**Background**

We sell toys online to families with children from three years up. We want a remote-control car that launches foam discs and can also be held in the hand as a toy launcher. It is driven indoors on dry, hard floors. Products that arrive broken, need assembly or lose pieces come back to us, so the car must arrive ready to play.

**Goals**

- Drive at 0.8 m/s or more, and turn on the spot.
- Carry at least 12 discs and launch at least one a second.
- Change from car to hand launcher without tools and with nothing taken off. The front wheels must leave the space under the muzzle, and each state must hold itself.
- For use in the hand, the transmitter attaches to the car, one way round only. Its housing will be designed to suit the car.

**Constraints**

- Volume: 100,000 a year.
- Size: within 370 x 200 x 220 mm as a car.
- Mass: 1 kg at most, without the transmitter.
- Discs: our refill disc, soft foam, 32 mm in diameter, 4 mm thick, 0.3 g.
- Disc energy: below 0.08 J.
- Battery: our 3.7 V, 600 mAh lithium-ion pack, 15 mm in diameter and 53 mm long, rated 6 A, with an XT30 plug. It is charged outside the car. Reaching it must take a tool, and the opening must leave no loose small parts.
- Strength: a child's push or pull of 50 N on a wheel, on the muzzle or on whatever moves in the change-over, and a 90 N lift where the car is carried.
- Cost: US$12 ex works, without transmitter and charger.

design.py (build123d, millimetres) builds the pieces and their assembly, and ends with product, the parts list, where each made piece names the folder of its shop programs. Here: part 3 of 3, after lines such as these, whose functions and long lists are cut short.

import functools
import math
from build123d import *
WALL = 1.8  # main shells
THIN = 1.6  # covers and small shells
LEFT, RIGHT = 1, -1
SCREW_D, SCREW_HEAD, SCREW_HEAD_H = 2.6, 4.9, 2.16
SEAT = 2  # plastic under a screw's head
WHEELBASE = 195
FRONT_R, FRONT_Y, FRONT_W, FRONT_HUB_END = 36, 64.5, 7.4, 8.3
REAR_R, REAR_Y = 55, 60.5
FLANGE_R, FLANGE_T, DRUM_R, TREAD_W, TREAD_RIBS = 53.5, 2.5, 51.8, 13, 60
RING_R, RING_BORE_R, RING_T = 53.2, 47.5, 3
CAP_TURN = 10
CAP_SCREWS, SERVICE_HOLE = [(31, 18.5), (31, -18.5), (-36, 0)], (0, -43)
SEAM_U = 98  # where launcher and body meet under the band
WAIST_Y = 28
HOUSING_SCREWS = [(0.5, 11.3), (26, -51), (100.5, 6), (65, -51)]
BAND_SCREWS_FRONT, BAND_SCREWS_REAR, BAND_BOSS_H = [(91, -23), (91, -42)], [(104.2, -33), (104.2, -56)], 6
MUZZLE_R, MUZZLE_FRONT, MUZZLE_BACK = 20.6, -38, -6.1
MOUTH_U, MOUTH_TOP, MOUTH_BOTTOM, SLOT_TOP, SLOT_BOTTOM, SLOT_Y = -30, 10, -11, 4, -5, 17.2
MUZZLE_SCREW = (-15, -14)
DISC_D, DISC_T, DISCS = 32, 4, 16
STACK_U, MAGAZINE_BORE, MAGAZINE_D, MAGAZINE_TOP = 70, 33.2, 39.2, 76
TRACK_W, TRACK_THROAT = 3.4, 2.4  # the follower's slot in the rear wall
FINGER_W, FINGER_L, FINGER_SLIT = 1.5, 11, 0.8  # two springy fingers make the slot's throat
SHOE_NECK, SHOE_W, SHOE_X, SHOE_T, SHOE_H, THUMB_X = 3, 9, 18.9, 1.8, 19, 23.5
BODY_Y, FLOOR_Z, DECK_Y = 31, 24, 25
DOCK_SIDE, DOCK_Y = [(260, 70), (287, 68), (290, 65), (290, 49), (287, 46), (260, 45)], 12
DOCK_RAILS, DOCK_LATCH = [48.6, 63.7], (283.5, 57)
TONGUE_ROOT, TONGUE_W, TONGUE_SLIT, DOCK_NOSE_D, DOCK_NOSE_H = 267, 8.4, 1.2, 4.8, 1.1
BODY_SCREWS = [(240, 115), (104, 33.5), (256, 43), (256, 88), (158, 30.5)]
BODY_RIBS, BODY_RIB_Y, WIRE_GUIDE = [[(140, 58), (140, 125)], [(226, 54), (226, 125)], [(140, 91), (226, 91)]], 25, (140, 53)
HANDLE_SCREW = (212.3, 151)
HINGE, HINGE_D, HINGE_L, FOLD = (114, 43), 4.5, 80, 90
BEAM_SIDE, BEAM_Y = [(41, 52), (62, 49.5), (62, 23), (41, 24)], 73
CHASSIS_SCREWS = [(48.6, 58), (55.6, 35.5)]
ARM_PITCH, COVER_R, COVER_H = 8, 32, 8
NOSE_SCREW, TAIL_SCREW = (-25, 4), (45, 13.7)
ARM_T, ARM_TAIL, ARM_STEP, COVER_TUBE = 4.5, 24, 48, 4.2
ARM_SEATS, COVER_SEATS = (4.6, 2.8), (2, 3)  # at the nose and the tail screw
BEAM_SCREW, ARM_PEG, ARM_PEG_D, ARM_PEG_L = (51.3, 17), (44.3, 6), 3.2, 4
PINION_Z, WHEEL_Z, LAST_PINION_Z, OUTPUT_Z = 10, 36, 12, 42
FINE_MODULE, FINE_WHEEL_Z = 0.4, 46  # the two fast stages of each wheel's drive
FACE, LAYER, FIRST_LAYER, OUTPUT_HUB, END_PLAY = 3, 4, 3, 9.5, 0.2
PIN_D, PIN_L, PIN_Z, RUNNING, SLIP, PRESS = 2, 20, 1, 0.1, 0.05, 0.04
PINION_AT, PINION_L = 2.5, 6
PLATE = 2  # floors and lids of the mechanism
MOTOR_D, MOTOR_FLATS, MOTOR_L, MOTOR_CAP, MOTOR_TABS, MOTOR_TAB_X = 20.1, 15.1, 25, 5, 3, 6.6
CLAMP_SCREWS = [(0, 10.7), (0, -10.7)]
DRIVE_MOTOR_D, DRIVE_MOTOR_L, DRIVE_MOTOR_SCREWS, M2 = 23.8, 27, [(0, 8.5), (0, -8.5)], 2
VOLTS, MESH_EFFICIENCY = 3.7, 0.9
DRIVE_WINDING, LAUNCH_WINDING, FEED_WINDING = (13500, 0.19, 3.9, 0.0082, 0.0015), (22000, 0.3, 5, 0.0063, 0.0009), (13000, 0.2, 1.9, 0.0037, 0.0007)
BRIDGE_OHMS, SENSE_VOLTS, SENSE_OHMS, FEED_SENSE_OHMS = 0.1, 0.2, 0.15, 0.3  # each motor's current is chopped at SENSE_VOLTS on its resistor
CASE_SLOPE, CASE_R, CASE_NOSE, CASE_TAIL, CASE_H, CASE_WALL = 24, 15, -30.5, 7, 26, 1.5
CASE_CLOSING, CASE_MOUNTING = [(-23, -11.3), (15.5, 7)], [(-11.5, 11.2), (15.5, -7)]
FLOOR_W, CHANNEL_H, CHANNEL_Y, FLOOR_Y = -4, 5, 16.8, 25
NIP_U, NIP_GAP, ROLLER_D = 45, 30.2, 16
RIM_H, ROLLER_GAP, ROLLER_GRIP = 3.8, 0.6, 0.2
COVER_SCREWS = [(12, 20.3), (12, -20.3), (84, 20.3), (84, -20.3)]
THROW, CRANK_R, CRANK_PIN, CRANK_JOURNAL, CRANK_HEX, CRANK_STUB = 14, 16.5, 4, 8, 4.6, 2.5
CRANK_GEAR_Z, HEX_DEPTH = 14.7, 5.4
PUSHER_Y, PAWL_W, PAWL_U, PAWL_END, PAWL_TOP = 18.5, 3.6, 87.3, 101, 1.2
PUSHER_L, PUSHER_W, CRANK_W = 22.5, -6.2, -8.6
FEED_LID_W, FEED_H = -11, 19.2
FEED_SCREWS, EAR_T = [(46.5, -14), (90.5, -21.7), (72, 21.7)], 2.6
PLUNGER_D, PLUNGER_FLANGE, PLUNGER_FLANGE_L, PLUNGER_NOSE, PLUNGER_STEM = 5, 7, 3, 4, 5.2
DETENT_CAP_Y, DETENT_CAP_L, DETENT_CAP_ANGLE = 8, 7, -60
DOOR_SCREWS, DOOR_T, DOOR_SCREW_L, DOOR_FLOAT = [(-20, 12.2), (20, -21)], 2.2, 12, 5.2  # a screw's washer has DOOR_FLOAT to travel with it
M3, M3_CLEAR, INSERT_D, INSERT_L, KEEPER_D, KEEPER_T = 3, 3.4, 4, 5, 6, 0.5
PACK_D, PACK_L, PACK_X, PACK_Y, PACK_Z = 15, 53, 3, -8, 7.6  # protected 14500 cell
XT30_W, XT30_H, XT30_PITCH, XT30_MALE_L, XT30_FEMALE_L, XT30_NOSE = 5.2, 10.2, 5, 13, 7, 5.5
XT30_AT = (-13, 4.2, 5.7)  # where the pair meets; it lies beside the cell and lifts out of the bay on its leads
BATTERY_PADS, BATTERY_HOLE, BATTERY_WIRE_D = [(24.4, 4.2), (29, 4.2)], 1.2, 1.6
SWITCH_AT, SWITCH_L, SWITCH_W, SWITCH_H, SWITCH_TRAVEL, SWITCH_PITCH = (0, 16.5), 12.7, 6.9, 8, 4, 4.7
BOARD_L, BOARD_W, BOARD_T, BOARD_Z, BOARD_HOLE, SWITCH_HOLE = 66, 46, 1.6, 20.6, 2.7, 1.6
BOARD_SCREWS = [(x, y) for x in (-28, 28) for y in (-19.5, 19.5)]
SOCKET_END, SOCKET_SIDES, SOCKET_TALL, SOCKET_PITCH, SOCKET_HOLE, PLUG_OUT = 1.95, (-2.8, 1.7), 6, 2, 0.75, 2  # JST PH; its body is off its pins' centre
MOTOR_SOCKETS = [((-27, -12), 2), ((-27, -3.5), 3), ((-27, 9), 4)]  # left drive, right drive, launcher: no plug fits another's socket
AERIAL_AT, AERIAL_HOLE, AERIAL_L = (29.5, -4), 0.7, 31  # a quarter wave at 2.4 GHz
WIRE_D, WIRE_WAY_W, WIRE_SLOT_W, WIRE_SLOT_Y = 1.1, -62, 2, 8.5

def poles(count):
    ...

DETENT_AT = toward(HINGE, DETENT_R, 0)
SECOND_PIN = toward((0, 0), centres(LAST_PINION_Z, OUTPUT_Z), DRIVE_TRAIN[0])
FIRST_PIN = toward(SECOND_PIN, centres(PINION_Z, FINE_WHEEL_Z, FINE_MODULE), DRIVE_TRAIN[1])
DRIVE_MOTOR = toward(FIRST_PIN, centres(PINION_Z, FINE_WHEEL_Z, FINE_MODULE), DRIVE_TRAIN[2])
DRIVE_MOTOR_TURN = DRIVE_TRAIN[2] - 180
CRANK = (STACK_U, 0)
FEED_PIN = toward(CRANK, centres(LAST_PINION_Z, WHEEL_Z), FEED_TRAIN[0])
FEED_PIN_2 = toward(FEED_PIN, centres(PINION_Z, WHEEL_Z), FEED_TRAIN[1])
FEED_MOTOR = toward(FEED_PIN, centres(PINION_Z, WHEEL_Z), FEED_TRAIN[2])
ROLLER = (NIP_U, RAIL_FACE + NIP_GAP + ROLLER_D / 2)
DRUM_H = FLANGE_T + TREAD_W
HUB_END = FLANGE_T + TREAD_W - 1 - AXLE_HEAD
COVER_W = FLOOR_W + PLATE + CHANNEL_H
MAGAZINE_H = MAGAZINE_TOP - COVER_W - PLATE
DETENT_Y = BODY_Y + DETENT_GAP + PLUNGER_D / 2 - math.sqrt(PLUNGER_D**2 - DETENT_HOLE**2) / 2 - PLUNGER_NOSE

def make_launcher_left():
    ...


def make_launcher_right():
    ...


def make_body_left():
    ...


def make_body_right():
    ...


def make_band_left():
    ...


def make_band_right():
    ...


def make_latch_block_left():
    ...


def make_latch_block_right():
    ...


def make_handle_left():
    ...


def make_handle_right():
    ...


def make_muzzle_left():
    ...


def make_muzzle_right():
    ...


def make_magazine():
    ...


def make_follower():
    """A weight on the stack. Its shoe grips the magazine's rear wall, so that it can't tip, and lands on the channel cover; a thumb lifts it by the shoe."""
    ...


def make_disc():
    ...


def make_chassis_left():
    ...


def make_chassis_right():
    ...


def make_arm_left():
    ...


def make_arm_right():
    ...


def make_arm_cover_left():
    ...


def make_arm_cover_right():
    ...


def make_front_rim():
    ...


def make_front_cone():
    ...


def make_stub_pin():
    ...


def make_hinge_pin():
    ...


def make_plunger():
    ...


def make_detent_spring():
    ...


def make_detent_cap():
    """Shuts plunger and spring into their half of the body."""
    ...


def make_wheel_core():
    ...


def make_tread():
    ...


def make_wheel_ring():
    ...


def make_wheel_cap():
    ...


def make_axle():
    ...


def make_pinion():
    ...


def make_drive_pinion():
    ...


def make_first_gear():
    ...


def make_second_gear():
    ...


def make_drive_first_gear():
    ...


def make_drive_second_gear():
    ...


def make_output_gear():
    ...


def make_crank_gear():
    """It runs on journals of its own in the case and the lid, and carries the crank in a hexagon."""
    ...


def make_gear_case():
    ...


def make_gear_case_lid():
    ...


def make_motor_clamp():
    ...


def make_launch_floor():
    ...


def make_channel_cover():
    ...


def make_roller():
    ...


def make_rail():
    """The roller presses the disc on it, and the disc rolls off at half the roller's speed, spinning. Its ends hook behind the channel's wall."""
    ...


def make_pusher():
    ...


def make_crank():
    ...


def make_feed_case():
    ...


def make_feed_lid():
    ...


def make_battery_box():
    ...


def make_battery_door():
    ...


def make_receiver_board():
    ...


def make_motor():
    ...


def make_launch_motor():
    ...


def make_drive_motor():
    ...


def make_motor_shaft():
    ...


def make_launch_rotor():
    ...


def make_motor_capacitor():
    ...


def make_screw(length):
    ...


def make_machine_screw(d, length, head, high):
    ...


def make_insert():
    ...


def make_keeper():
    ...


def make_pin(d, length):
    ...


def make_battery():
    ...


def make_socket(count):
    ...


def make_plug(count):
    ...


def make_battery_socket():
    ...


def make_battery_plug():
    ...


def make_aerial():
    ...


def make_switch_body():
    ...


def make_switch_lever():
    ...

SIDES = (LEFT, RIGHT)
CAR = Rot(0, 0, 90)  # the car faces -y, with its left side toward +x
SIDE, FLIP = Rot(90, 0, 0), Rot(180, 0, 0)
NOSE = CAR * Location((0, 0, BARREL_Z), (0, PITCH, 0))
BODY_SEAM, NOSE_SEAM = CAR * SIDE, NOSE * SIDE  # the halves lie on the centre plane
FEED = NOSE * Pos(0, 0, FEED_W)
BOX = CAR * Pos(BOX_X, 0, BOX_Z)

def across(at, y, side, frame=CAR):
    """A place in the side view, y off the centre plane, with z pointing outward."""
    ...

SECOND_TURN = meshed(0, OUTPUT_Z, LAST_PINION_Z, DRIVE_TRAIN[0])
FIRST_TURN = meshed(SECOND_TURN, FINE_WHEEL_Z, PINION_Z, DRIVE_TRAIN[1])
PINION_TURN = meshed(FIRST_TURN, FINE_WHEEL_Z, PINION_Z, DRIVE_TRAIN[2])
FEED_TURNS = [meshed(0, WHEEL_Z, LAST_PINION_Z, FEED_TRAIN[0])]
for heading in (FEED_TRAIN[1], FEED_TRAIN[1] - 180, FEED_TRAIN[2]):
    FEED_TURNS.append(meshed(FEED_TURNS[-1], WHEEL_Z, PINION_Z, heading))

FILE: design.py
CASES = [across((WHEELBASE, REAR_R), BODY_Y, s) * Rot(0, 0, -s * CASE_SLOPE) for s in SIDES]
REAR_WHEELS = [across((WHEELBASE, REAR_R), REAR_Y, s) * Rot(0, 0, CAP_TURN) for s in SIDES]
FRONT_WHEELS = [across((0, FRONT_R), FRONT_Y, s) for s in SIDES]
ARMS = [across((0, FRONT_R), s * BEAM_Y, LEFT) * Rot(0, 0, -ARM_PITCH) for s in SIDES]
DRIVE_MOTORS = [c * Location(DRIVE_MOTOR, DRIVE_MOTOR_TURN) for c in CASES]
DRIVE_FIRST_GEARS = [c * Location((*FIRST_PIN, FIRST_LAYER), FIRST_TURN) for c in CASES]
DRIVE_SECOND_GEARS = [c * Location((*SECOND_PIN, FIRST_LAYER + LAYER), SECOND_TURN) for c in CASES]
MOTORS = [NOSE * Location((*ROLLER, FLOOR_W), 90), FEED * Pos(*FEED_MOTOR)]  # roller, feed
MOTOR_BACKS = [*(m * Pos(0, 0, -DRIVE_MOTOR_L) for m in DRIVE_MOTORS), *(m * Pos(0, 0, -MOTOR_L) for m in MOTORS)]
FIRST_GEARS = [FEED * Location((*FEED_PIN, FIRST_LAYER), FEED_TURNS[2]), FEED * Location((*FEED_PIN_2, FIRST_LAYER + LAYER), FEED_TURNS[1])]
SECOND_GEAR = FEED * Location((*FEED_PIN, FIRST_LAYER + 2 * LAYER), FEED_TURNS[0])
GEAR_PINS = [*(c * Pos(*p, PIN_Z) for c in CASES for p in (FIRST_PIN, SECOND_PIN)), *(FEED * Pos(*p, PIN_Z) for p in (FEED_PIN, FEED_PIN_2))]
PLUNGERS = [across(DETENT_AT, DETENT_Y, s) for s in SIDES]
DETENT_CAPS = [across(DETENT_AT, DETENT_CAP_Y, s) * Rot(0, 0, s * DETENT_CAP_ANGLE) for s in SIDES]
SOCKETS = [BOX * Pos(*p, BOARD_Z + BOARD_T) for p, _ in MOTOR_SOCKETS]
XT30 = BOX * Location(XT30_AT, (0, -90, 0))
SWITCH = BOX * Pos(*SWITCH_AT, BOARD_Z) * FLIP
PACK = BOX * Pos(PACK_X, PACK_Y, PACK_Z)
STACK = NOSE * Pos(STACK_U, 0, FLOOR_W + PLATE)

if __name__ == "__main__":
    short_screw, screw, long_screw, arm_screw = make_screw(6.5), make_screw(8), make_screw(10), make_screw(13)
    drive_motor, motor_shaft, motor_clamp, motor_capacitor = make_drive_motor(), make_motor_shaft(), make_motor_clamp(), make_motor_capacitor()
    drive_pinion, drive_first_gear, drive_second_gear = make_drive_pinion(), make_drive_first_gear(), make_drive_second_gear()
    first_gear, output_gear, gear_pin = make_first_gear(), make_output_gear(), make_pin(PIN_D, PIN_L)
    gear_case, gear_case_lid, axle = make_gear_case(), make_gear_case_lid(), make_axle()
    wheel_core, tread, wheel_ring, wheel_cap = make_wheel_core(), make_tread(), make_wheel_ring(), make_wheel_cap()
    front_rim, front_cone, stub_pin = make_front_rim(), make_front_cone(), make_stub_pin()
    door_screw, motor_screw, insert, keeper = make_machine_screw(M3, DOOR_SCREW_L, 5.6, 2.4), make_machine_screw(M2, 4, 4, 1.6), make_insert(), make_keeper()
    plunger, detent_spring, detent_cap, disc = make_plunger(), make_detent_spring(), make_detent_cap(), make_disc()
    left_poles, right_poles, launcher_poles = (count for _, count in MOTOR_SOCKETS)

    assembly = Compound(children=[
        BODY_SEAM * make_body_left(),  # Body left-1
        BODY_SEAM * make_body_right(),  # Body right-1
        *[BODY_SEAM * Pos(*p, SEAT) * screw for p in BODY_SCREWS],  # Body screw
        NOSE_SEAM * make_launcher_left(),  # Launcher left-1
        NOSE_SEAM * make_launcher_right(),  # Launcher right-1
        *[NOSE_SEAM * Pos(*p, SEAT) * screw for p in HOUSING_SCREWS],  # Launcher screw
        NOSE_SEAM * make_band_left(),  # Band left-1
        NOSE_SEAM * make_band_right(),  # Band right-1
        *[across(p, WAIST_Y - BAND_BOSS_H - SEAT, s, NOSE) * FLIP * screw for s in SIDES for p in BAND_SCREWS_FRONT + BAND_SCREWS_REAR],  # Band screw
        NOSE_SEAM * make_latch_block_left(),  # Latch block left-1
        NOSE_SEAM * make_latch_block_right(),  # Latch block right-1
        BODY_SEAM * make_handle_left(),  # Handle left-1
        BODY_SEAM * make_handle_right(),  # Handle right-1
        BODY_SEAM * Pos(*HANDLE_SCREW, SEAT) * screw,  # Handle screw-1
        NOSE_SEAM * make_muzzle_left(),  # Muzzle left-1
        NOSE_SEAM * make_muzzle_right(),  # Muzzle right-1
        NOSE_SEAM * Pos(*MUZZLE_SCREW, SEAT) * screw,  # Muzzle screw-1
        NOSE * Pos(STACK_U, 0, COVER_W + PLATE) * make_magazine(),  # Magazine-1
        *[STACK * Pos(0, 0, k * DISC_T) * disc for k in range(DISCS)],  # Disc
        STACK * Pos(0, 0, DISCS * DISC_T) * make_follower(),  # Follower-1
        BODY_SEAM * make_chassis_left(),  # Chassis left-1
        BODY_SEAM * make_chassis_right(),  # Chassis right-1
        *[BODY_SEAM * Pos(*p, SEAT) * screw for p in CHASSIS_SCREWS],  # Chassis screw
        BODY_SEAM * Pos(*HINGE) * make_hinge_pin(),  # Hinge pin-1
        *[place * plunger for place in PLUNGERS],  # Plunger
        *[place * detent_spring for place in DETENT_CAPS],  # Detent spring
        *[place * detent_cap for place in DETENT_CAPS],  # Detent cap
        *[place * Pos(DETENT_CAP_L, 0, -PLATE) * FLIP * screw for place in DETENT_CAPS],  # Detent screw
        ARMS[0] * make_arm_left(),  # Arm left-1
        ARMS[1] * make_arm_right(),  # Arm right-1
        ARMS[0] * make_arm_cover_left(),  # Arm cover left-1
        ARMS[1] * make_arm_cover_right(),  # Arm cover right-1
        *[a * Rot(90 - 90 * s, 0, 0) * Pos(NOSE_SCREW[0], s * NOSE_SCREW[1], ARM_SEATS[0] + COVER_SEATS[0]) * short_screw for a, s in zip(ARMS, SIDES)],  # Arm cover screw
        *[a * Rot(90 - 90 * s, 0, 0) * Pos(TAIL_SCREW[0], s * TAIL_SCREW[1], ARM_SEATS[1] + COVER_SEATS[1]) * arm_screw for a, s in zip(ARMS, SIDES)],  # Arm screw
        *[a * Rot(90 - 90 * s, 0, 0) * Pos(BEAM_SCREW[0], s * BEAM_SCREW[1], ARM_SEATS[1]) * screw for a, s in zip(ARMS, SIDES)],  # Beam screw
        *[w * front_rim for w in FRONT_WHEELS],  # Front rim
        *[w * front_cone for w in FRONT_WHEELS],  # Front cone
        *[w * Pos(0, 0, 1 - END_PLAY) * FLIP * stub_pin for w in FRONT_WHEELS],  # Stub pin
        *[w * wheel_core for w in REAR_WHEELS],  # Wheel core
        *[w * tread for w in REAR_WHEELS],  # Tread
        *[w * Pos(0, 0, DRUM_H) * wheel_ring for w in REAR_WHEELS],  # Wheel ring
        *[w * Pos(0, 0, DRUM_H + RING_T) * wheel_cap for w in REAR_WHEELS],  # Wheel cap
        *[w * Pos(*p, DRUM_H - THIN) * FLIP * screw for w in REAR_WHEELS for p in CAP_SCREWS],  # Wheel screw
        *[w * Pos(0, 0, HUB_END) * axle for w in REAR_WHEELS],  # Axle
        *[c * gear_case for c in CASES],  # Gear case
        *[c * gear_case_lid for c in CASES],  # Gear case lid
        *[c * Pos(*p) * FLIP * screw for c in CASES for p in CASE_CLOSING],  # Case screw
        *[c * Pos(*p, -WALL) * FLIP * long_screw for c in CASES for p in CASE_MOUNTING],  # Mounting screw
        *[c * Pos(0, 0, FIRST_LAYER + 2 * LAYER) * output_gear for c in CASES],  # Output gear
        *[place * drive_second_gear for place in DRIVE_SECOND_GEARS],  # Drive second gear
        *[place * drive_first_gear for place in DRIVE_FIRST_GEARS],  # Drive first gear

        *[m * Location((0, 0, PINION_AT), PINION_TURN - DRIVE_MOTOR_TURN) * drive_pinion for m in DRIVE_MOTORS],  # Drive pinion
        *[m * drive_motor for m in DRIVE_MOTORS],  # Drive motor
        *[m * motor_shaft for m in DRIVE_MOTORS],  # Drive motor shaft
        *[m * Pos(*p, PLATE) * motor_screw for m in DRIVE_MOTORS for p in DRIVE_MOTOR_SCREWS],  # Motor screw
        SECOND_GEAR * make_second_gear(),  # Second gear-1
        *[place * first_gear for place in FIRST_GEARS],  # First gear
        MOTORS[1] * Location((0, 0, PINION_AT), FEED_TURNS[3]) * make_pinion(),  # Pinion-1
        *[place * gear_pin for place in GEAR_PINS],  # Gear pin
        MOTORS[0] * make_launch_motor(),  # Launch motor-1
        MOTORS[0] * make_launch_rotor(),  # Launch rotor-1
        MOTORS[1] * make_motor(),  # Motor-1
        MOTORS[1] * motor_shaft,  # Motor shaft-1
        *[m * Pos(0, 0, -MOTOR_L - PLATE) * motor_clamp for m in MOTORS],  # Motor clamp
        *[m * Pos(*p, -MOTOR_L - PLATE) * FLIP * screw for m in MOTORS for p in CLAMP_SCREWS],  # Clamp screw
        *[back * Pos(0, 0, 0.3 - MOTOR_TABS) * motor_capacitor for back in MOTOR_BACKS],  # Motor capacitor
        NOSE * make_launch_floor(),  # Launch floor-1
        NOSE * make_channel_cover(),  # Channel cover-1
        *[NOSE * Pos(*p, COVER_W + PLATE) * screw for p in COVER_SCREWS[:2]],  # Channel screw
        *[NOSE * Pos(*p, COVER_W + 2 * PLATE) * long_screw for p in COVER_SCREWS[2:]],  # Magazine screw
        NOSE * Pos(*ROLLER, FLOOR_W + PLATE + ROLLER_GAP) * make_roller(),  # Roller-1
        NOSE * Pos(NIP_U, 0, FLOOR_W + PLATE) * make_rail(),  # Rail-1
        NOSE * make_pusher(),  # Pusher-1
        NOSE * Pos(*CRANK) * make_crank(),  # Crank-1
        FEED * Pos(*CRANK, CRANK_GEAR_Z) * make_crank_gear(),  # Crank gear-1
        FEED * make_feed_case(),  # Feed case-1
        NOSE * Pos(0, 0, FEED_LID_W) * make_feed_lid(),  # Feed lid-1
        *[NOSE * Pos(*p, FEED_LID_W - EAR_T) * FLIP * long_screw for p in FEED_SCREWS],  # Feed screw
        BOX * make_battery_box(),  # Battery box-1
        *[BOX * Pos(*p, DOOR_FLOAT) * FLIP * insert for p in DOOR_SCREWS],  # Insert
        BOX * make_battery_door(),  # Battery door-1
        *[BOX * Pos(*p, -DOOR_T) * FLIP * door_screw for p in DOOR_SCREWS],  # Door screw
        *[BOX * Pos(*p, DOOR_FLOAT - KEEPER_T - END_PLAY) * keeper for p in DOOR_SCREWS],  # Retaining washer
        PACK * make_battery(),  # Battery-1
        BOX * Pos(0, 0, BOARD_Z) * make_receiver_board(),  # Receiver board-1
        *[BOX * Pos(*p, BOARD_Z + BOARD_T) * screw for p in BOARD_SCREWS],  # Board screw
        SOCKETS[0] * make_socket(left_poles),  # Left socket-1
        SOCKETS[0] * make_plug(left_poles),  # Left plug-1
        SOCKETS[1] * make_socket(right_poles),  # Right socket-1
        SOCKETS[1] * make_plug(right_poles),  # Right plug-1
        SOCKETS[2] * make_socket(launcher_poles),  # Launcher socket-1
        SOCKETS[2] * make_plug(launcher_poles),  # Launcher plug-1
        XT30 * make_battery_socket(),  # Battery socket-1
        XT30 * make_battery_plug(),  # Battery plug-1
        BOX * Pos(*AERIAL_AT, BOARD_Z + BOARD_T) * make_aerial(),  # Aerial-1
        SWITCH * make_switch_body(),  # Switch body-1
        SWITCH * make_switch_lever(),  # Switch lever-1
    ])

    # ------------------------------------------------------------ product
    def xyz(place, *point):
        return [round(v, 3) for v in (place * Pos(*point or (0, 0, 0))).position]

    def way(place, *direction):
        return [round(v, 5) for v in (place * Pos(*direction)).position - place.position]

    def copies(name, *numbers):
        return [f"{name}-{n}" for n in numbers]

    def made(finish, material, *names):
        return {n: {"folder": n.lower().replace(" ", "_"), "material": material, "finish": finish} for n in names}

    def screws(length, *names):
        return {n: {"bought": f"TAPPING {SCREW_D}x{length}"} for n in names}

    def hinge(name, place, on="body"):
        return {"name": name, "type": "hinge", "on": on, "moves": name, "at": xyz(place), "axis": way(place, 0, 0, 1)}

    def slide(name, place, direction, travel, **more):
        return {"name": name, "type": "slide", "on": "body", "moves": name, "at": xyz(place), "axis": way(place, *direction), "range": travel, **more}

    def put(names, direction, travel):
        return {"put": [names] if isinstance(names, str) else names, "from": direction, "travel": travel}

    def group(name, first, *steps):
        return {"group": name, "steps": [{"put": [first]}, *steps]}

    def fit_motor(k, pressed, *unit):
        """Pinion or roller is pressed on against an anvil under the shaft's rear end, before the capacitor lies across it."""
        back = way(MOTORS[k - 1], 0, 0, -1)
        return [
            put(list(unit), back, 45), put(f"Motor clamp-{k}", back, 12), put(copies("Clamp screw", 2 * k - 1, 2 * k), back, 15),
            put(pressed, UP, 25), put(f"Motor capacitor-{k + 2}", back, 10),
        ]

    def dock_latch(hand, side):
        (x, z), half, skin = DOCK_LATCH, (TONGUE_W + TONGUE_SLIT) / 2, sorted(side * y for y in (DOCK_Y - WALL - 0.5, DOCK_Y + DOCK_NOSE_H + 0.5))
        return {
            "name": f"{hand} dock latch", "of": f"Body {hand}-1", "box": [[TONGUE_ROOT, z - half, skin[0]], [x + 3 + TONGUE_SLIT / 2, z + half, skin[1]]],
            "at": xyz(BODY_SEAM, TONGUE_ROOT, z, side * (DOCK_Y - WALL / 2)), "axis": way(BODY_SEAM, 0, side, 0), "range": [0, round(math.degrees(DOCK_NOSE_H / (x - TONGUE_ROOT)), 1)],
        }

    def finger(hand, side):
        near, far = sorted(-side * y for y in (RUNNING, TRACK_W / 2 + FINGER_W + FINGER_SLIT / 2))
        return {
            "name": f"{hand} finger", "of": "Magazine-1", "box": [[MAGAZINE_BORE / 2 - 2, near, MAGAZINE_H - FINGER_L + 0.5], [MAGAZINE_D / 2 + 1, far, MAGAZINE_H + 1]],
            "at": xyz(NOSE, STACK_U + MAGAZINE_BORE / 2 + 1, -side * (TRACK_W + FINGER_W) / 2, MAGAZINE_TOP - FINGER_L + 0.5), "axis": way(NOSE, side, 0, 0), "range": [0, FINGER_OPENS],
        }

    def via(place, point, direction):
        return ["body", xyz(place, *point), way(place, *Vector(direction).normalized())]

    def wire(pole, *points, d=WIRE_D):
        return {"d": d, "finish": "red plastic" if pole > 0 else "black plastic", "through": list(points)}

    def from_plug(k, pin):
        """Where the lead leaves that pin of plug k, and how far that is off the centre plane."""
        (_, y), count = MOTOR_SOCKETS[k]
        return via(SOCKETS[k], (0, poles(count)[pin], SOCKET_TALL + PLUG_OUT), (0, 0, 1)), y + poles(count)[pin]

    def drive_lead(k, side, pole):
        """It rises from the plug in a loop, long enough for the halves to lie open side by side, and comes down between the two motors."""
        (start, y), tab = from_plug(k, 0 if pole > 0 else -1), -MOTOR_TABS / 2
        return wire(
            pole, start, via(CAR, (199 - 2.5 * pole, y, 77), (0, 0, 1)), via(CAR, (188, (y - side * 2.5) / 2, 92 - 3.5 * pole), (-1, 0, 0)),
            *(via(MOTOR_BACKS[k], (pole * MOTOR_TAB_X, side * up, tab), (0, -side, 0)) for up in (14, 1)),
        )

    def launcher_lead(pin, k, pole, *onward):
        """Over the right drive motor, through the slots of guide and waist, and up to a tab of motor k."""
        (start, y), lane = from_plug(2, pin), WIRE_SLOT_Y - 1.4 - 1.3 * pin
        return wire(
            pole, start, via(CAR, (182.5, y, 72), (0, 0, 1)), via(CAR, (166, y, 86), (-1, 0, 0)), via(CAR, (150, (y + lane) / 2, 66), (0, 0, -1)),
            *(via(CAR, (WIRE_GUIDE[0] + x, lane, WIRE_GUIDE[1]), (-1, 0, 0)) for x in (1.5, -3)),
            *(via(NOSE, (SEAM_U + u, lane, WIRE_WAY_W), (-1, 0, 0)) for u in (6, -2)),
            *(via(NOSE, *p) for p in onward), via(MOTOR_BACKS[k + 2], (pole * MOTOR_TAB_X, 0, -MOTOR_TABS), (0, 0, 1)),
        )

    def battery_leads(pad, pole):
        """From the board through the bay's roof to the socket, and from the plug round to the cell."""
        (x, y), z, end = pad, XT30_AT[2] + pole * XT30_PITCH / 2, PACK_X - PACK_L / 2
        return [
            wire(
                pole, via(BOX, (x, y, BOARD_Z), (0, 0, -1)), via(BOX, (x, y, z + 7), (0, 0, -1)), via(BOX, (x - 7, y, z), (-1, 0, 0)),
                via(XT30, (pole * XT30_PITCH / 2, 0, -XT30_MALE_L), (0, 0, 1)), d=BATTERY_WIRE_D,
            ),
            wire(
                pole, via(XT30, (pole * XT30_PITCH / 2, 0, XT30_FEMALE_L), (0, 0, 1)), via(BOX, (end - 1.5, y, z), (-1, 0, 0)),
                via(BOX, (end - 1.5 - (y - PACK_Y) / 2, (y + PACK_Y) / 2, z), (0, -1, 0)), via(BOX, (end, PACK_Y, z), (1, 0, 0)), d=BATTERY_WIRE_D,
            ),
        ]

    UP, DOWN, FROM_LEFT, FROM_RIGHT = way(NOSE, 0, 0, 1), way(NOSE, 0, 0, -1), [1, 0, 0], [-1, 0, 0]
    HANDS = [(1, "left", FROM_LEFT, FROM_RIGHT), (2, "right", FROM_RIGHT, FROM_LEFT)]  # copy, side, outward, inward
    FINE_STAGE, DRIVE_STAGE, STAGE, FEED_STAGE = FINE_WHEEL_Z / PINION_Z, OUTPUT_Z / LAST_PINION_Z, WHEEL_Z / PINION_Z, WHEEL_Z / LAST_PINION_Z
    FINGER_OPENS = round(math.degrees((SHOE_NECK - TRACK_THROAT + RUNNING) / 2 / (FINGER_L - 1.5)), 1)
    CONNECTORS = {"Left": left_poles, "Right": right_poles, "Launcher": launcher_poles}
    SLIDE_SWITCH = {"bought": "slide switch SPDT, 6 A, 12.7 x 6.9, 4 mm travel, lever 4"}

    def motor(size, winding, grams, finish="zinc steel"):
        return {"bought": f"small brushed DC motor {size}, {VOLTS} V, {winding[0]} rpm, knurled shaft", "material": "steel", "finish": finish, "grams": grams}

    def drive(joint, by, winding, ratio, stages, sense=SENSE_OHMS):
        """Its peak is what the motor gives at its current limit."""
        rpm, idle, stall_amps, stall, rated = winding
        gain = ratio * MESH_EFFICIENCY**stages
        peak = stall * (SENSE_VOLTS / sense - idle) / (stall_amps - idle)
        rpm *= 1 - idle * (BRIDGE_OHMS + sense) / (VOLTS * (1 - idle / stall_amps))
        return {"joint": joint, "by": by, "rated": round(rated * gain, 4), "peak": round(peak * gain, 4), "speed": round(6 * rpm / ratio)}

    product = {
        "name": "Radio-controlled foam disc launcher car",
        "yearly": 100000,
        "pieces": {
            **made("white plastic", "ABS", "Body left", "Body right", "Launcher left", "Launcher right", "Latch block left", "Latch block right"),
            **made("white plastic", "ABS", "Arm cover left", "Arm cover right", "Front rim", "Wheel core", "Wheel ring", "Battery box", "Battery door", "Motor clamp", "Detent cap"),
            **made("black plastic", "ABS", "Band left", "Band right", "Handle left", "Handle right", "Muzzle left", "Muzzle right", "Magazine"),
            **made("black plastic", "ABS", "Chassis left", "Chassis right", "Wheel cap", "Launch floor", "Channel cover"),
            **made("black plastic", "PA6", "Arm left", "Arm right", "Gear case", "Gear case lid", "Feed case", "Feed lid"),
            **made("#9a9a9a plastic", "ABS", "Front cone"),
            **made("white plastic", "acetal (POM)", "Drive pinion", "Drive first gear", "Drive second gear", "Output gear", "Plunger"),
            **made("white plastic", "acetal (POM)", "Pinion", "First gear", "Second gear", "Crank gear", "Crank", "Pusher"),
            **made("black plastic", "acetal (POM)", "Follower"),
            **made("black rubber", "TPE", "Tread"),
            **made("black rubber", "TPU", "Roller", "Rail"),
            **made("#f5e100 plastic", "foam", "Disc"),  # closed-cell EVA
            **made("nickel", "cold-heading steel C10C", "Axle", "Stub pin", "Hinge pin"),
            **made("steel", "spring steel", "Detent spring"),
            **made("green plastic", "FR4", "Receiver board"),
            **screws(6.5, "Arm cover screw"),
            **screws(8, "Body screw", "Launcher screw", "Band screw", "Handle screw", "Muzzle screw", "Chassis screw"),
            **screws(8, "Wheel screw", "Case screw", "Clamp screw", "Channel screw", "Board screw", "Beam screw", "Detent screw"),
            **screws(10, "Mounting screw", "Feed screw", "Magazine screw"),
            **screws(13, "Arm screw"),
            "Door screw": {"bought": f"ISO7045 M{M3}x{DOOR_SCREW_L}"},
            "Motor screw": {"bought": f"ISO7045 M{M2}x4"},
            "Insert": {"bought": f"INSERT M{M3}x{INSERT_L}"},
            "Retaining washer": {"bought": "nylon retaining washer for a captive M3 screw, 6 x 0.5", "material": "PA6", "finish": "white plastic", "grams": 0.01},
            "Gear pin": {"bought": f"ISO2338 {PIN_D}x{PIN_L}"},
            "Drive motor": {**motor(260, DRIVE_WINDING, 27.7), "threads": [{"male": False, "d": M2, "pitch": 0.4, "from": [*p, 0], "to": [*p, -3]} for p in DRIVE_MOTOR_SCREWS]},
            "Drive motor shaft": motor(260, DRIVE_WINDING, 0.27, "steel"),
            "Launch motor": motor(130, LAUNCH_WINDING, 10.9),
            "Launch rotor": motor(130, LAUNCH_WINDING, 6, "steel"),
            "Motor": motor(130, FEED_WINDING, 16.6),
            "Motor shaft": motor(130, FEED_WINDING, 0.27, "steel"),
            "Motor capacitor": {"bought": "ceramic disc capacitor 100 nF 50 V", "material": "ceramic", "finish": "orange plastic", "grams": 0.15},
            "Battery": {"bought": "Li-ion pack 14500, 3.7 V 600 mAh 10 C, with 6 A protection board and thermistor", "material": "steel", "finish": "blue plastic", "grams": 20},
            "Battery socket": {"bought": "XT30U male connector, 2 poles, 15 A", "material": "PA6", "finish": "yellow plastic", "grams": 0.9},
            "Battery plug": {"bought": "XT30U female connector, 2 poles, 15 A", "material": "PA6", "finish": "yellow plastic", "grams": 0.9},
            **{f"{n} socket": {"bought": f"JST PH socket B{c}B-PH-K, {c} poles, 2 A", "material": "PA6", "finish": "white plastic", "grams": 0.07 * c} for n, c in CONNECTORS.items()},
            **{f"{n} plug": {"bought": f"JST PH plug PHR-{c}, {c} poles, 2 A", "material": "PA6", "finish": "white plastic", "grams": 0.06 * c} for n, c in CONNECTORS.items()},
            "Aerial": {"bought": "quarter-wave wire aerial for 2.4 GHz, 31 mm, insulated", "material": "copper", "finish": "grey plastic", "grams": 0.1},
            "Switch body": {**SLIDE_SWITCH, "material": "zinc steel", "finish": "zinc steel", "grams": 1.54},
            "Switch lever": {**SLIDE_SWITCH, "material": "pom", "finish": "black plastic", "grams": 0.3},
        },
        "bodies": {
            "body": ["Body left-1", "Body right-1"],
            "chassis": [
                "Chassis left-1", "Chassis right-1", "Hinge pin-1", "Arm left-1", "Arm right-1", "Arm cover left-1", "Arm cover right-1",
                *(c for n in ("Chassis screw", "Arm screw", "Beam screw", "Arm cover screw", "Stub pin") for c in copies(n, 1, 2)),
            ],
            **{f"{hand} front wheel": [f"Front rim-{k}", f"Front cone-{k}"] for k, hand, *_ in HANDS},
            **{f"{hand} wheel": [*(f"{n}-{k}" for n in ("Wheel core", "Tread", "Wheel ring", "Wheel cap", "Axle", "Output gear")), *copies("Wheel screw", 3 * k - 2, 3 * k - 1, 3 * k)] for k, hand, *_ in HANDS},
            **{f"{hand} second gear": [f"Drive second gear-{k}"] for k, hand, *_ in HANDS},
            **{f"{hand} first gear": [f"Drive first gear-{k}"] for k, hand, *_ in HANDS},
            **{f"{hand} rotor": [f"Drive motor shaft-{k}", f"Drive pinion-{k}"] for k, hand, *_ in HANDS},
            **{f"{hand} detent": [f"Plunger-{k}"] for k, hand, *_ in HANDS},
            "roller": ["Roller-1", "Launch rotor-1"],
            "crank": ["Crank-1", "Crank gear-1"],
            "feed third gear": ["Second gear-1"],
            "feed second gear": ["First gear-2"],
            "feed first gear": ["First gear-1"],
            "feed rotor": ["Motor shaft-1", "Pinion-1"],
            "pusher": ["Pusher-1"],
            "shot": ["Disc-1"],
            "stack": [*copies("Disc", *range(2, DISCS + 1)), "Follower-1"],
            "switch": ["Switch lever-1"],
        },
        "joins": [
            *(pair for k, hand, *_ in HANDS for pair in (
                [f"Latch block {hand}-1", f"Band {hand}-1", "glue"],
                [f"Stub pin-{k}", f"Arm {hand}-1", "press"],
                [f"Front cone-{k}", f"Front rim-{k}", "glue"],
                [f"Tread-{k}", f"Wheel core-{k}", "press"],
                [f"Axle-{k}", f"Wheel core-{k}", "press"],  # the fit centres it; its hexagon drives, and the cap holds it in
                [f"Axle-{k}", f"Output gear-{k}", "press"],
                [f"Drive pinion-{k}", f"Drive motor shaft-{k}", "press"],
            )),
            *([f"Insert-{k}", "Battery box-1", "press"] for k in (1, 2)),  # melted in with a hot tip
            *([f"Retaining washer-{k}", f"Door screw-{k}", "press"] for k in (1, 2)),
            ["Hinge pin-1", "Chassis right-1", "press"],
            ["Pinion-1", "Motor shaft-1", "press"],
            ["Crank-1", "Crank gear-1", "press"],
            ["Roller-1", "Launch rotor-1", "press"],
            *([f"Motor capacitor-{k + 1}", name, "solder"] for k, name in enumerate([*copies("Drive motor", 1, 2), "Launch motor-1", "Motor-1"])),
            *([f"{n} socket-1", "Receiver board-1", "solder"] for n in CONNECTORS),
            *([f"{n} plug-1", f"{n} socket-1", "press"] for n in (*CONNECTORS, "Battery")),  # mating pairs that hold by friction
            ["Switch body-1", "Receiver board-1", "solder"],
            ["Aerial-1", "Receiver board-1", "solder"],
            *([f"Disc-{k + 1}", f"Disc-{k}", "rests"] for k in range(2, DISCS)),
            ["Follower-1", f"Disc-{DISCS}", "rests"],
        ],
        "joints": [
            {**hinge("chassis", BODY_SEAM * Pos(*HINGE)), "range": [0, FOLD], "holds_by": ["Plunger-1", "Chassis left-1"], "lifted": True},
            *(joint for k, hand, *_ in HANDS for joint in (
                hinge(f"{hand} front wheel", FRONT_WHEELS[k - 1], "chassis"),
                hinge(f"{hand} wheel", REAR_WHEELS[k - 1]),
                hinge(f"{hand} second gear", DRIVE_SECOND_GEARS[k - 1]),
                hinge(f"{hand} first gear", DRIVE_FIRST_GEARS[k - 1]),
                hinge(f"{hand} rotor", DRIVE_MOTORS[k - 1]),
                slide(f"{hand} detent", PLUNGERS[k - 1], (0, 0, -1), [DETENT_Y - BODY_Y + WALL, 2]),
            )),
            hinge("roller", MOTORS[0]),
            hinge("crank", NOSE * Pos(*CRANK, CRANK_W)),
            hinge("feed third gear", SECOND_GEAR),
            hinge("feed second gear", FIRST_GEARS[1]),
            hinge("feed first gear", FIRST_GEARS[0]),
            hinge("feed rotor", MOTORS[1]),
            slide("pusher", NOSE * Pos(PAWL_U, 0, PUSHER_W), (-1, 0, 0), [0, 2 * THROW]),
            slide("shot", STACK, (-1, 0, 0), [0, 300], loose=True),  # pawl and roller throw it, and it spins and falls in flight
            slide("stack", STACK, (0, 0, 1), [0, 80], loose=True, after={f"{hand} finger": FINGER_OPENS for _, hand, *_ in HANDS}),  # the discs drop one by one, and the follower after them
            slide("switch", SWITCH, (1, 0, 0), [0, SWITCH_TRAVEL]),
        ],
        "limbs": [limb(hand, side) for limb in (dock_latch, finger) for hand, side in (("left", LEFT), ("right", RIGHT))],
        "stops": [
            {"joint": "chassis", "at": 0, "between": ["Chassis left-1", "Launcher left-1"]},
            {"joint": "chassis", "at": FOLD, "between": ["Chassis left-1", "Body left-1"]},
        ],
        "loops": [{"between": ["pusher", "crank"], "type": "slot", "at": xyz(NOSE, STACK_U + THROW, 0, PUSHER_W + 1), "axis": UP, "along": FROM_LEFT}],
        "couples": [
            *(couple for k, hand, *_ in HANDS for couple in (
                {"follows": f"{hand} second gear", "drive": f"{hand} wheel", "ratio": -DRIVE_STAGE, "between": [f"Drive second gear-{k}", f"Output gear-{k}"]},
                {"follows": f"{hand} first gear", "drive": f"{hand} second gear", "ratio": -FINE_STAGE, "between": [f"Drive first gear-{k}", f"Drive second gear-{k}"]},
                {"follows": f"{hand} rotor", "drive": f"{hand} first gear", "ratio": -FINE_STAGE, "between": [f"Drive pinion-{k}", f"Drive first gear-{k}"]},
            )),
            {"follows": "feed third gear", "drive": "crank", "ratio": -FEED_STAGE, "between": ["Second gear-1", "Crank gear-1"]},
            {"follows": "feed second gear", "drive": "feed third gear", "ratio": -STAGE, "between": ["First gear-2", "Second gear-1"]},
            {"follows": "feed first gear", "drive": "feed second gear", "ratio": -STAGE, "between": ["First gear-1", "First gear-2"]},
            {"follows": "feed rotor", "drive": "feed first gear", "ratio": -STAGE, "between": ["Pinion-1", "First gear-1"]},
        ],
        "followers": [{"joint": f"{hand} detent", "between": [f"Plunger-{k}", f"Chassis {hand}-1"], "toward": -1} for k, hand, *_ in HANDS],
        "springs": [
            {"copy": f"Detent spring-{k}", "from": ["body", xyz(DETENT_CAPS[k - 1])], "to": [f"{hand} detent", xyz(PLUNGERS[k - 1], 0, 0, -PLUNGER_FLANGE_L)]}
            for k, hand, *_ in HANDS
        ],
        "rolls": {"along": [0, -1, 0], "wheels": [w for k, hand, *_ in HANDS for w in ([f"{hand} wheel", f"Tread-{k}"], [f"{hand} front wheel", f"Front rim-{k}"])]},
        "drives": [
            *(drive(f"{hand} wheel", [f"Drive motor-{k}", f"Drive motor shaft-{k}"], DRIVE_WINDING, FINE_STAGE**2 * DRIVE_STAGE, 3) for k, hand, *_ in HANDS),
            drive("roller", ["Launch motor-1", "Launch rotor-1"], LAUNCH_WINDING, 1, 0),
            drive("crank", ["Motor-1", "Motor shaft-1"], FEED_WINDING, STAGE**3 * FEED_STAGE, 4, FEED_SENSE_OHMS),
        ],
        "tools": [{"on": "Magazine-1", "at": xyz(STACK, 0, 0, DISCS * DISC_T / 2), "payload_kg": 0.005}],
        # VBAT: 3.7 V from the 6 A cell through 20 AWG leads, the XT30 pair (15 A), fuse F1 (5 A) and the slide switch (6 A); 4.7 A with all four motors at their limits.
        # Controller U2 runs on VBAT; 3V0: regulator U1, 20 mA, for radio U3 with its wire aerial.
        # Drive motors: the bridges Q3 to Q10 (4 A), each limited to 1.33 A, through Left plug and Right plug (2 A a pole, 26 AWG).
        # Roller and feed motor: Q1 and Q2 (8 A), limited to 1.33 A and 0.67 A, through Launcher plug. The roller starts 0.4 s before the feed and runs on for 0.5 s.
        # U2 chops each motor by its sense resistor, R1 to R4, and cuts one that stays 2 s at its limit; there it burns 1.7 W at most.
        # No brakes or other sensors; the slide switch cuts every drive.
        "cables": [
            *(drive_lead(k, side, pole) for k, side in enumerate(SIDES) for pole in (1, -1)),
            launcher_lead(0, 0, 1, ((80, 13, -62.5), (-1, 0.8, 0)), ((73, 16.5, -53), (0, 0, 1)), ((62, 17.5, -40.5), (-1, 0.3, 0)), ((50, 26.5, -39), (-1, 0.9, 0.3))),
            launcher_lead(1, 0, -1, ((80, 11, -62.5), (-1, 0.8, 0)), ((73, 15, -53), (0, 0, 1)), ((61, 16, -40.5), (-1, 0, 0)), ((51, 16, -38.5), (-1, 0, 0.2))),
            launcher_lead(2, 1, -1, ((82, 3, -63.2), (-1, -0.3, 0))),
            launcher_lead(3, 1, 1),
            *battery_leads(BATTERY_PADS[0], 1), *battery_leads(BATTERY_PADS[1], -1),
        ],
        "order": [
            *(step for k, hand, out, inward in HANDS for step in (
                group(
                    f"{hand} drive", f"Gear case lid-{k}",
                    put([f"Drive motor-{k}", f"Drive motor shaft-{k}"], inward, 45), put(copies("Motor screw", 2 * k - 1, 2 * k), out, 15),
                    put(f"Drive pinion-{k}", out, 25), put(f"Motor capacitor-{k}", inward, 10), put(copies("Gear pin", 2 * k - 1, 2 * k), out, 15),
                    put(f"Drive first gear-{k}", out, 25), put(f"Drive second gear-{k}", out, 25), put(f"Output gear-{k}", out, 25),
                    put(f"Gear case-{k}", out, 30), put(copies("Case screw", 2 * k - 1, 2 * k), inward, 40),
                ),
                group(f"{hand} band", f"Band {hand}-1", put(f"Latch block {hand}-1", out, 10)),
                group(
                    f"{hand} side", f"@{hand} band",
                    put(f"Launcher {hand}-1", inward, 45), put(f"Body {hand}-1", inward, 45), put(copies("Band screw", *range(4 * k - 3, 4 * k + 1)), inward, 40),
                    put(f"@{hand} drive", out, 45), put(copies("Mounting screw", 2 * k - 1, 2 * k), inward, 45),
                    *(put(f"{name}-{k}", inward, 45) for name in ("Plunger", "Detent spring", "Detent cap", "Detent screw")),
                ),
                group(f"{hand} front wheel", f"Front rim-{k}", put(f"Front cone-{k}", inward, 12)),
                group(f"{hand} arm", f"Arm {hand}-1", put(f"@{hand} front wheel", inward, 15), put(f"Stub pin-{k}", inward, 25)),
                group(
                    f"{hand} wheel", f"Wheel core-{k}",
                    put(f"Tread-{k}", out, 25), put(f"Axle-{k}", out, 50), put(f"Wheel ring-{k}", out, 10), put(f"Wheel cap-{k}", out, 15),
                    put(copies("Wheel screw", 3 * k - 2, 3 * k - 1, 3 * k), inward, 30),
                ),
            )),
            group(
                "feed", "Feed case-1",
                put(copies("Gear pin", 5, 6), UP, 25), *fit_motor(2, "Pinion-1", "Motor-1", "Motor shaft-1"),
                put("First gear-1", UP, 25), put("First gear-2", UP, 25), put("Second gear-1", UP, 25), put("Crank gear-1", UP, 25),
                put("Feed lid-1", UP, 15), put("Crank-1", UP, 25), put("Pusher-1", UP, 15),
            ),
            group(
                "launcher", "Launch floor-1",
                *fit_motor(1, "Roller-1", "Launch motor-1", "Launch rotor-1"), put("Rail-1", UP, 15),
                put("Channel cover-1", UP, 15), put(copies("Channel screw", 1, 2), UP, 20),
                put("@feed", DOWN, 50), put(copies("Feed screw", 1, 2, 3), DOWN, 60),
                put("Magazine-1", UP, 15), put(copies("Magazine screw", 1, 2), UP, 90),
            ),
            group("board", "Receiver board-1", put([*(f"{n} socket-1" for n in CONNECTORS), "Aerial-1"], [0, 0, 1], 10), put(["Switch body-1", "Switch lever-1"], [0, 0, -1], 10)),
            group(
                "battery box", "Battery box-1",
                put(copies("Insert", 1, 2), [0, 0, -1], 15), put("@board", [0, 0, 1], 20), put(copies("Board screw", 1, 2, 3, 4), [0, 0, 1], 20),
            ),
            group("door", "Battery door-1", put(copies("Door screw", 1, 2), [0, 0, -1], 15), put(copies("Retaining washer", 1, 2), [0, 0, 1], 10)),
            group("battery pair", "Battery socket-1", put("Battery plug-1", way(XT30, 0, 0, 1), 10)),
            group("right chassis", "Chassis right-1", put("Hinge pin-1", FROM_LEFT, 60)),
            *(group(name.lower(), f"{name} right-1", put(f"{name} left-1", FROM_LEFT, 10), put(f"{name} screw-1", FROM_LEFT, 35)) for name in ("Muzzle", "Handle")),
            {"put": ["@right side"]},
            *(put(f"@{name}", FROM_LEFT, 70) for name in ("launcher", "muzzle", "handle", "battery box")),
            *({"put": [f"{n} plug-1"], "path": [[0, 0, 8], [70, 0, 0]]} for n in ("Launcher", "Right", "Left")),  # the left side lies open beside the right for the last
            put("@left side", FROM_LEFT, 70), put(copies("Body screw", 1, 2, 3, 4, 5) + copies("Launcher screw", 1, 2, 3, 4), FROM_LEFT, 70),
            put("@right chassis", FROM_RIGHT, 100), put("Chassis left-1", FROM_LEFT, 80), put(copies("Chassis screw", 1, 2), FROM_LEFT, 90),
            *(step for k, hand, out, _ in HANDS for step in (
                put(f"@{hand} arm", out, 30), put(f"Beam screw-{k}", out, 20), put(f"Arm cover {hand}-1", out, 20),
                put([f"Arm screw-{k}", f"Arm cover screw-{k}"], out, 25), put(f"@{hand} wheel", out, 45),
            )),
            *(put(name, UP, 90) for name in [*copies("Disc", *range(1, DISCS + 1)), "Follower-1"]),
            put("@battery pair", [0, 0, -1], 30), put("Battery-1", [0, 0, -1], 30), put("@door", [0, 0, -1], 15),  # the door's captive screws are then driven home
        ],
        "show": [
            {"move": {"chassis": FOLD}, "seconds": 0.8},
            {"move": {"chassis": 0, "switch": SWITCH_TRAVEL}, "seconds": 0.8},
            {"move": {"roll": 350}, "seconds": 1.6},
            {"move": {"roll": 150}, "seconds": 1},
            {"move": {"roller": -1440}, "seconds": 0.3, "steady": True},
            {"move": {"roller": -5040, "crank": 180, "shot": 2 * THROW - 1}, "seconds": 0.8, "steady": True},
            {"move": {"roller": -8640, "crank": 360, "shot": 300}, "seconds": 0.8, "steady": True},
        ],
        "spec": {
            "size": [180, 330, 200],
            "grams": 720,
            "volts": VOLTS,
            "loads": [  # a child's push and pull
                {"joint": "chassis", "newtons": 50},
                {"on": "Muzzle left-1", "newtons": 50, "way": DOWN, "at": xyz(NOSE, MOUTH_U, -3, MUZZLE_R)},
                {"on": "Wheel core-1", "newtons": 50, "way": FROM_RIGHT, "at": xyz(REAR_WHEELS[0], 0, DRUM_R - 2, DRUM_H)},
                {"on": "Arm left-1", "newtons": 50, "way": FROM_RIGHT, "at": xyz(ARMS[0], 0, 0, ARM_T)},
                {"on": "Handle left-1", "newtons": 90, "way": [0, 0, 1], "at": xyz(CAR, 165, -5, 131)},
            ],
        },
    }
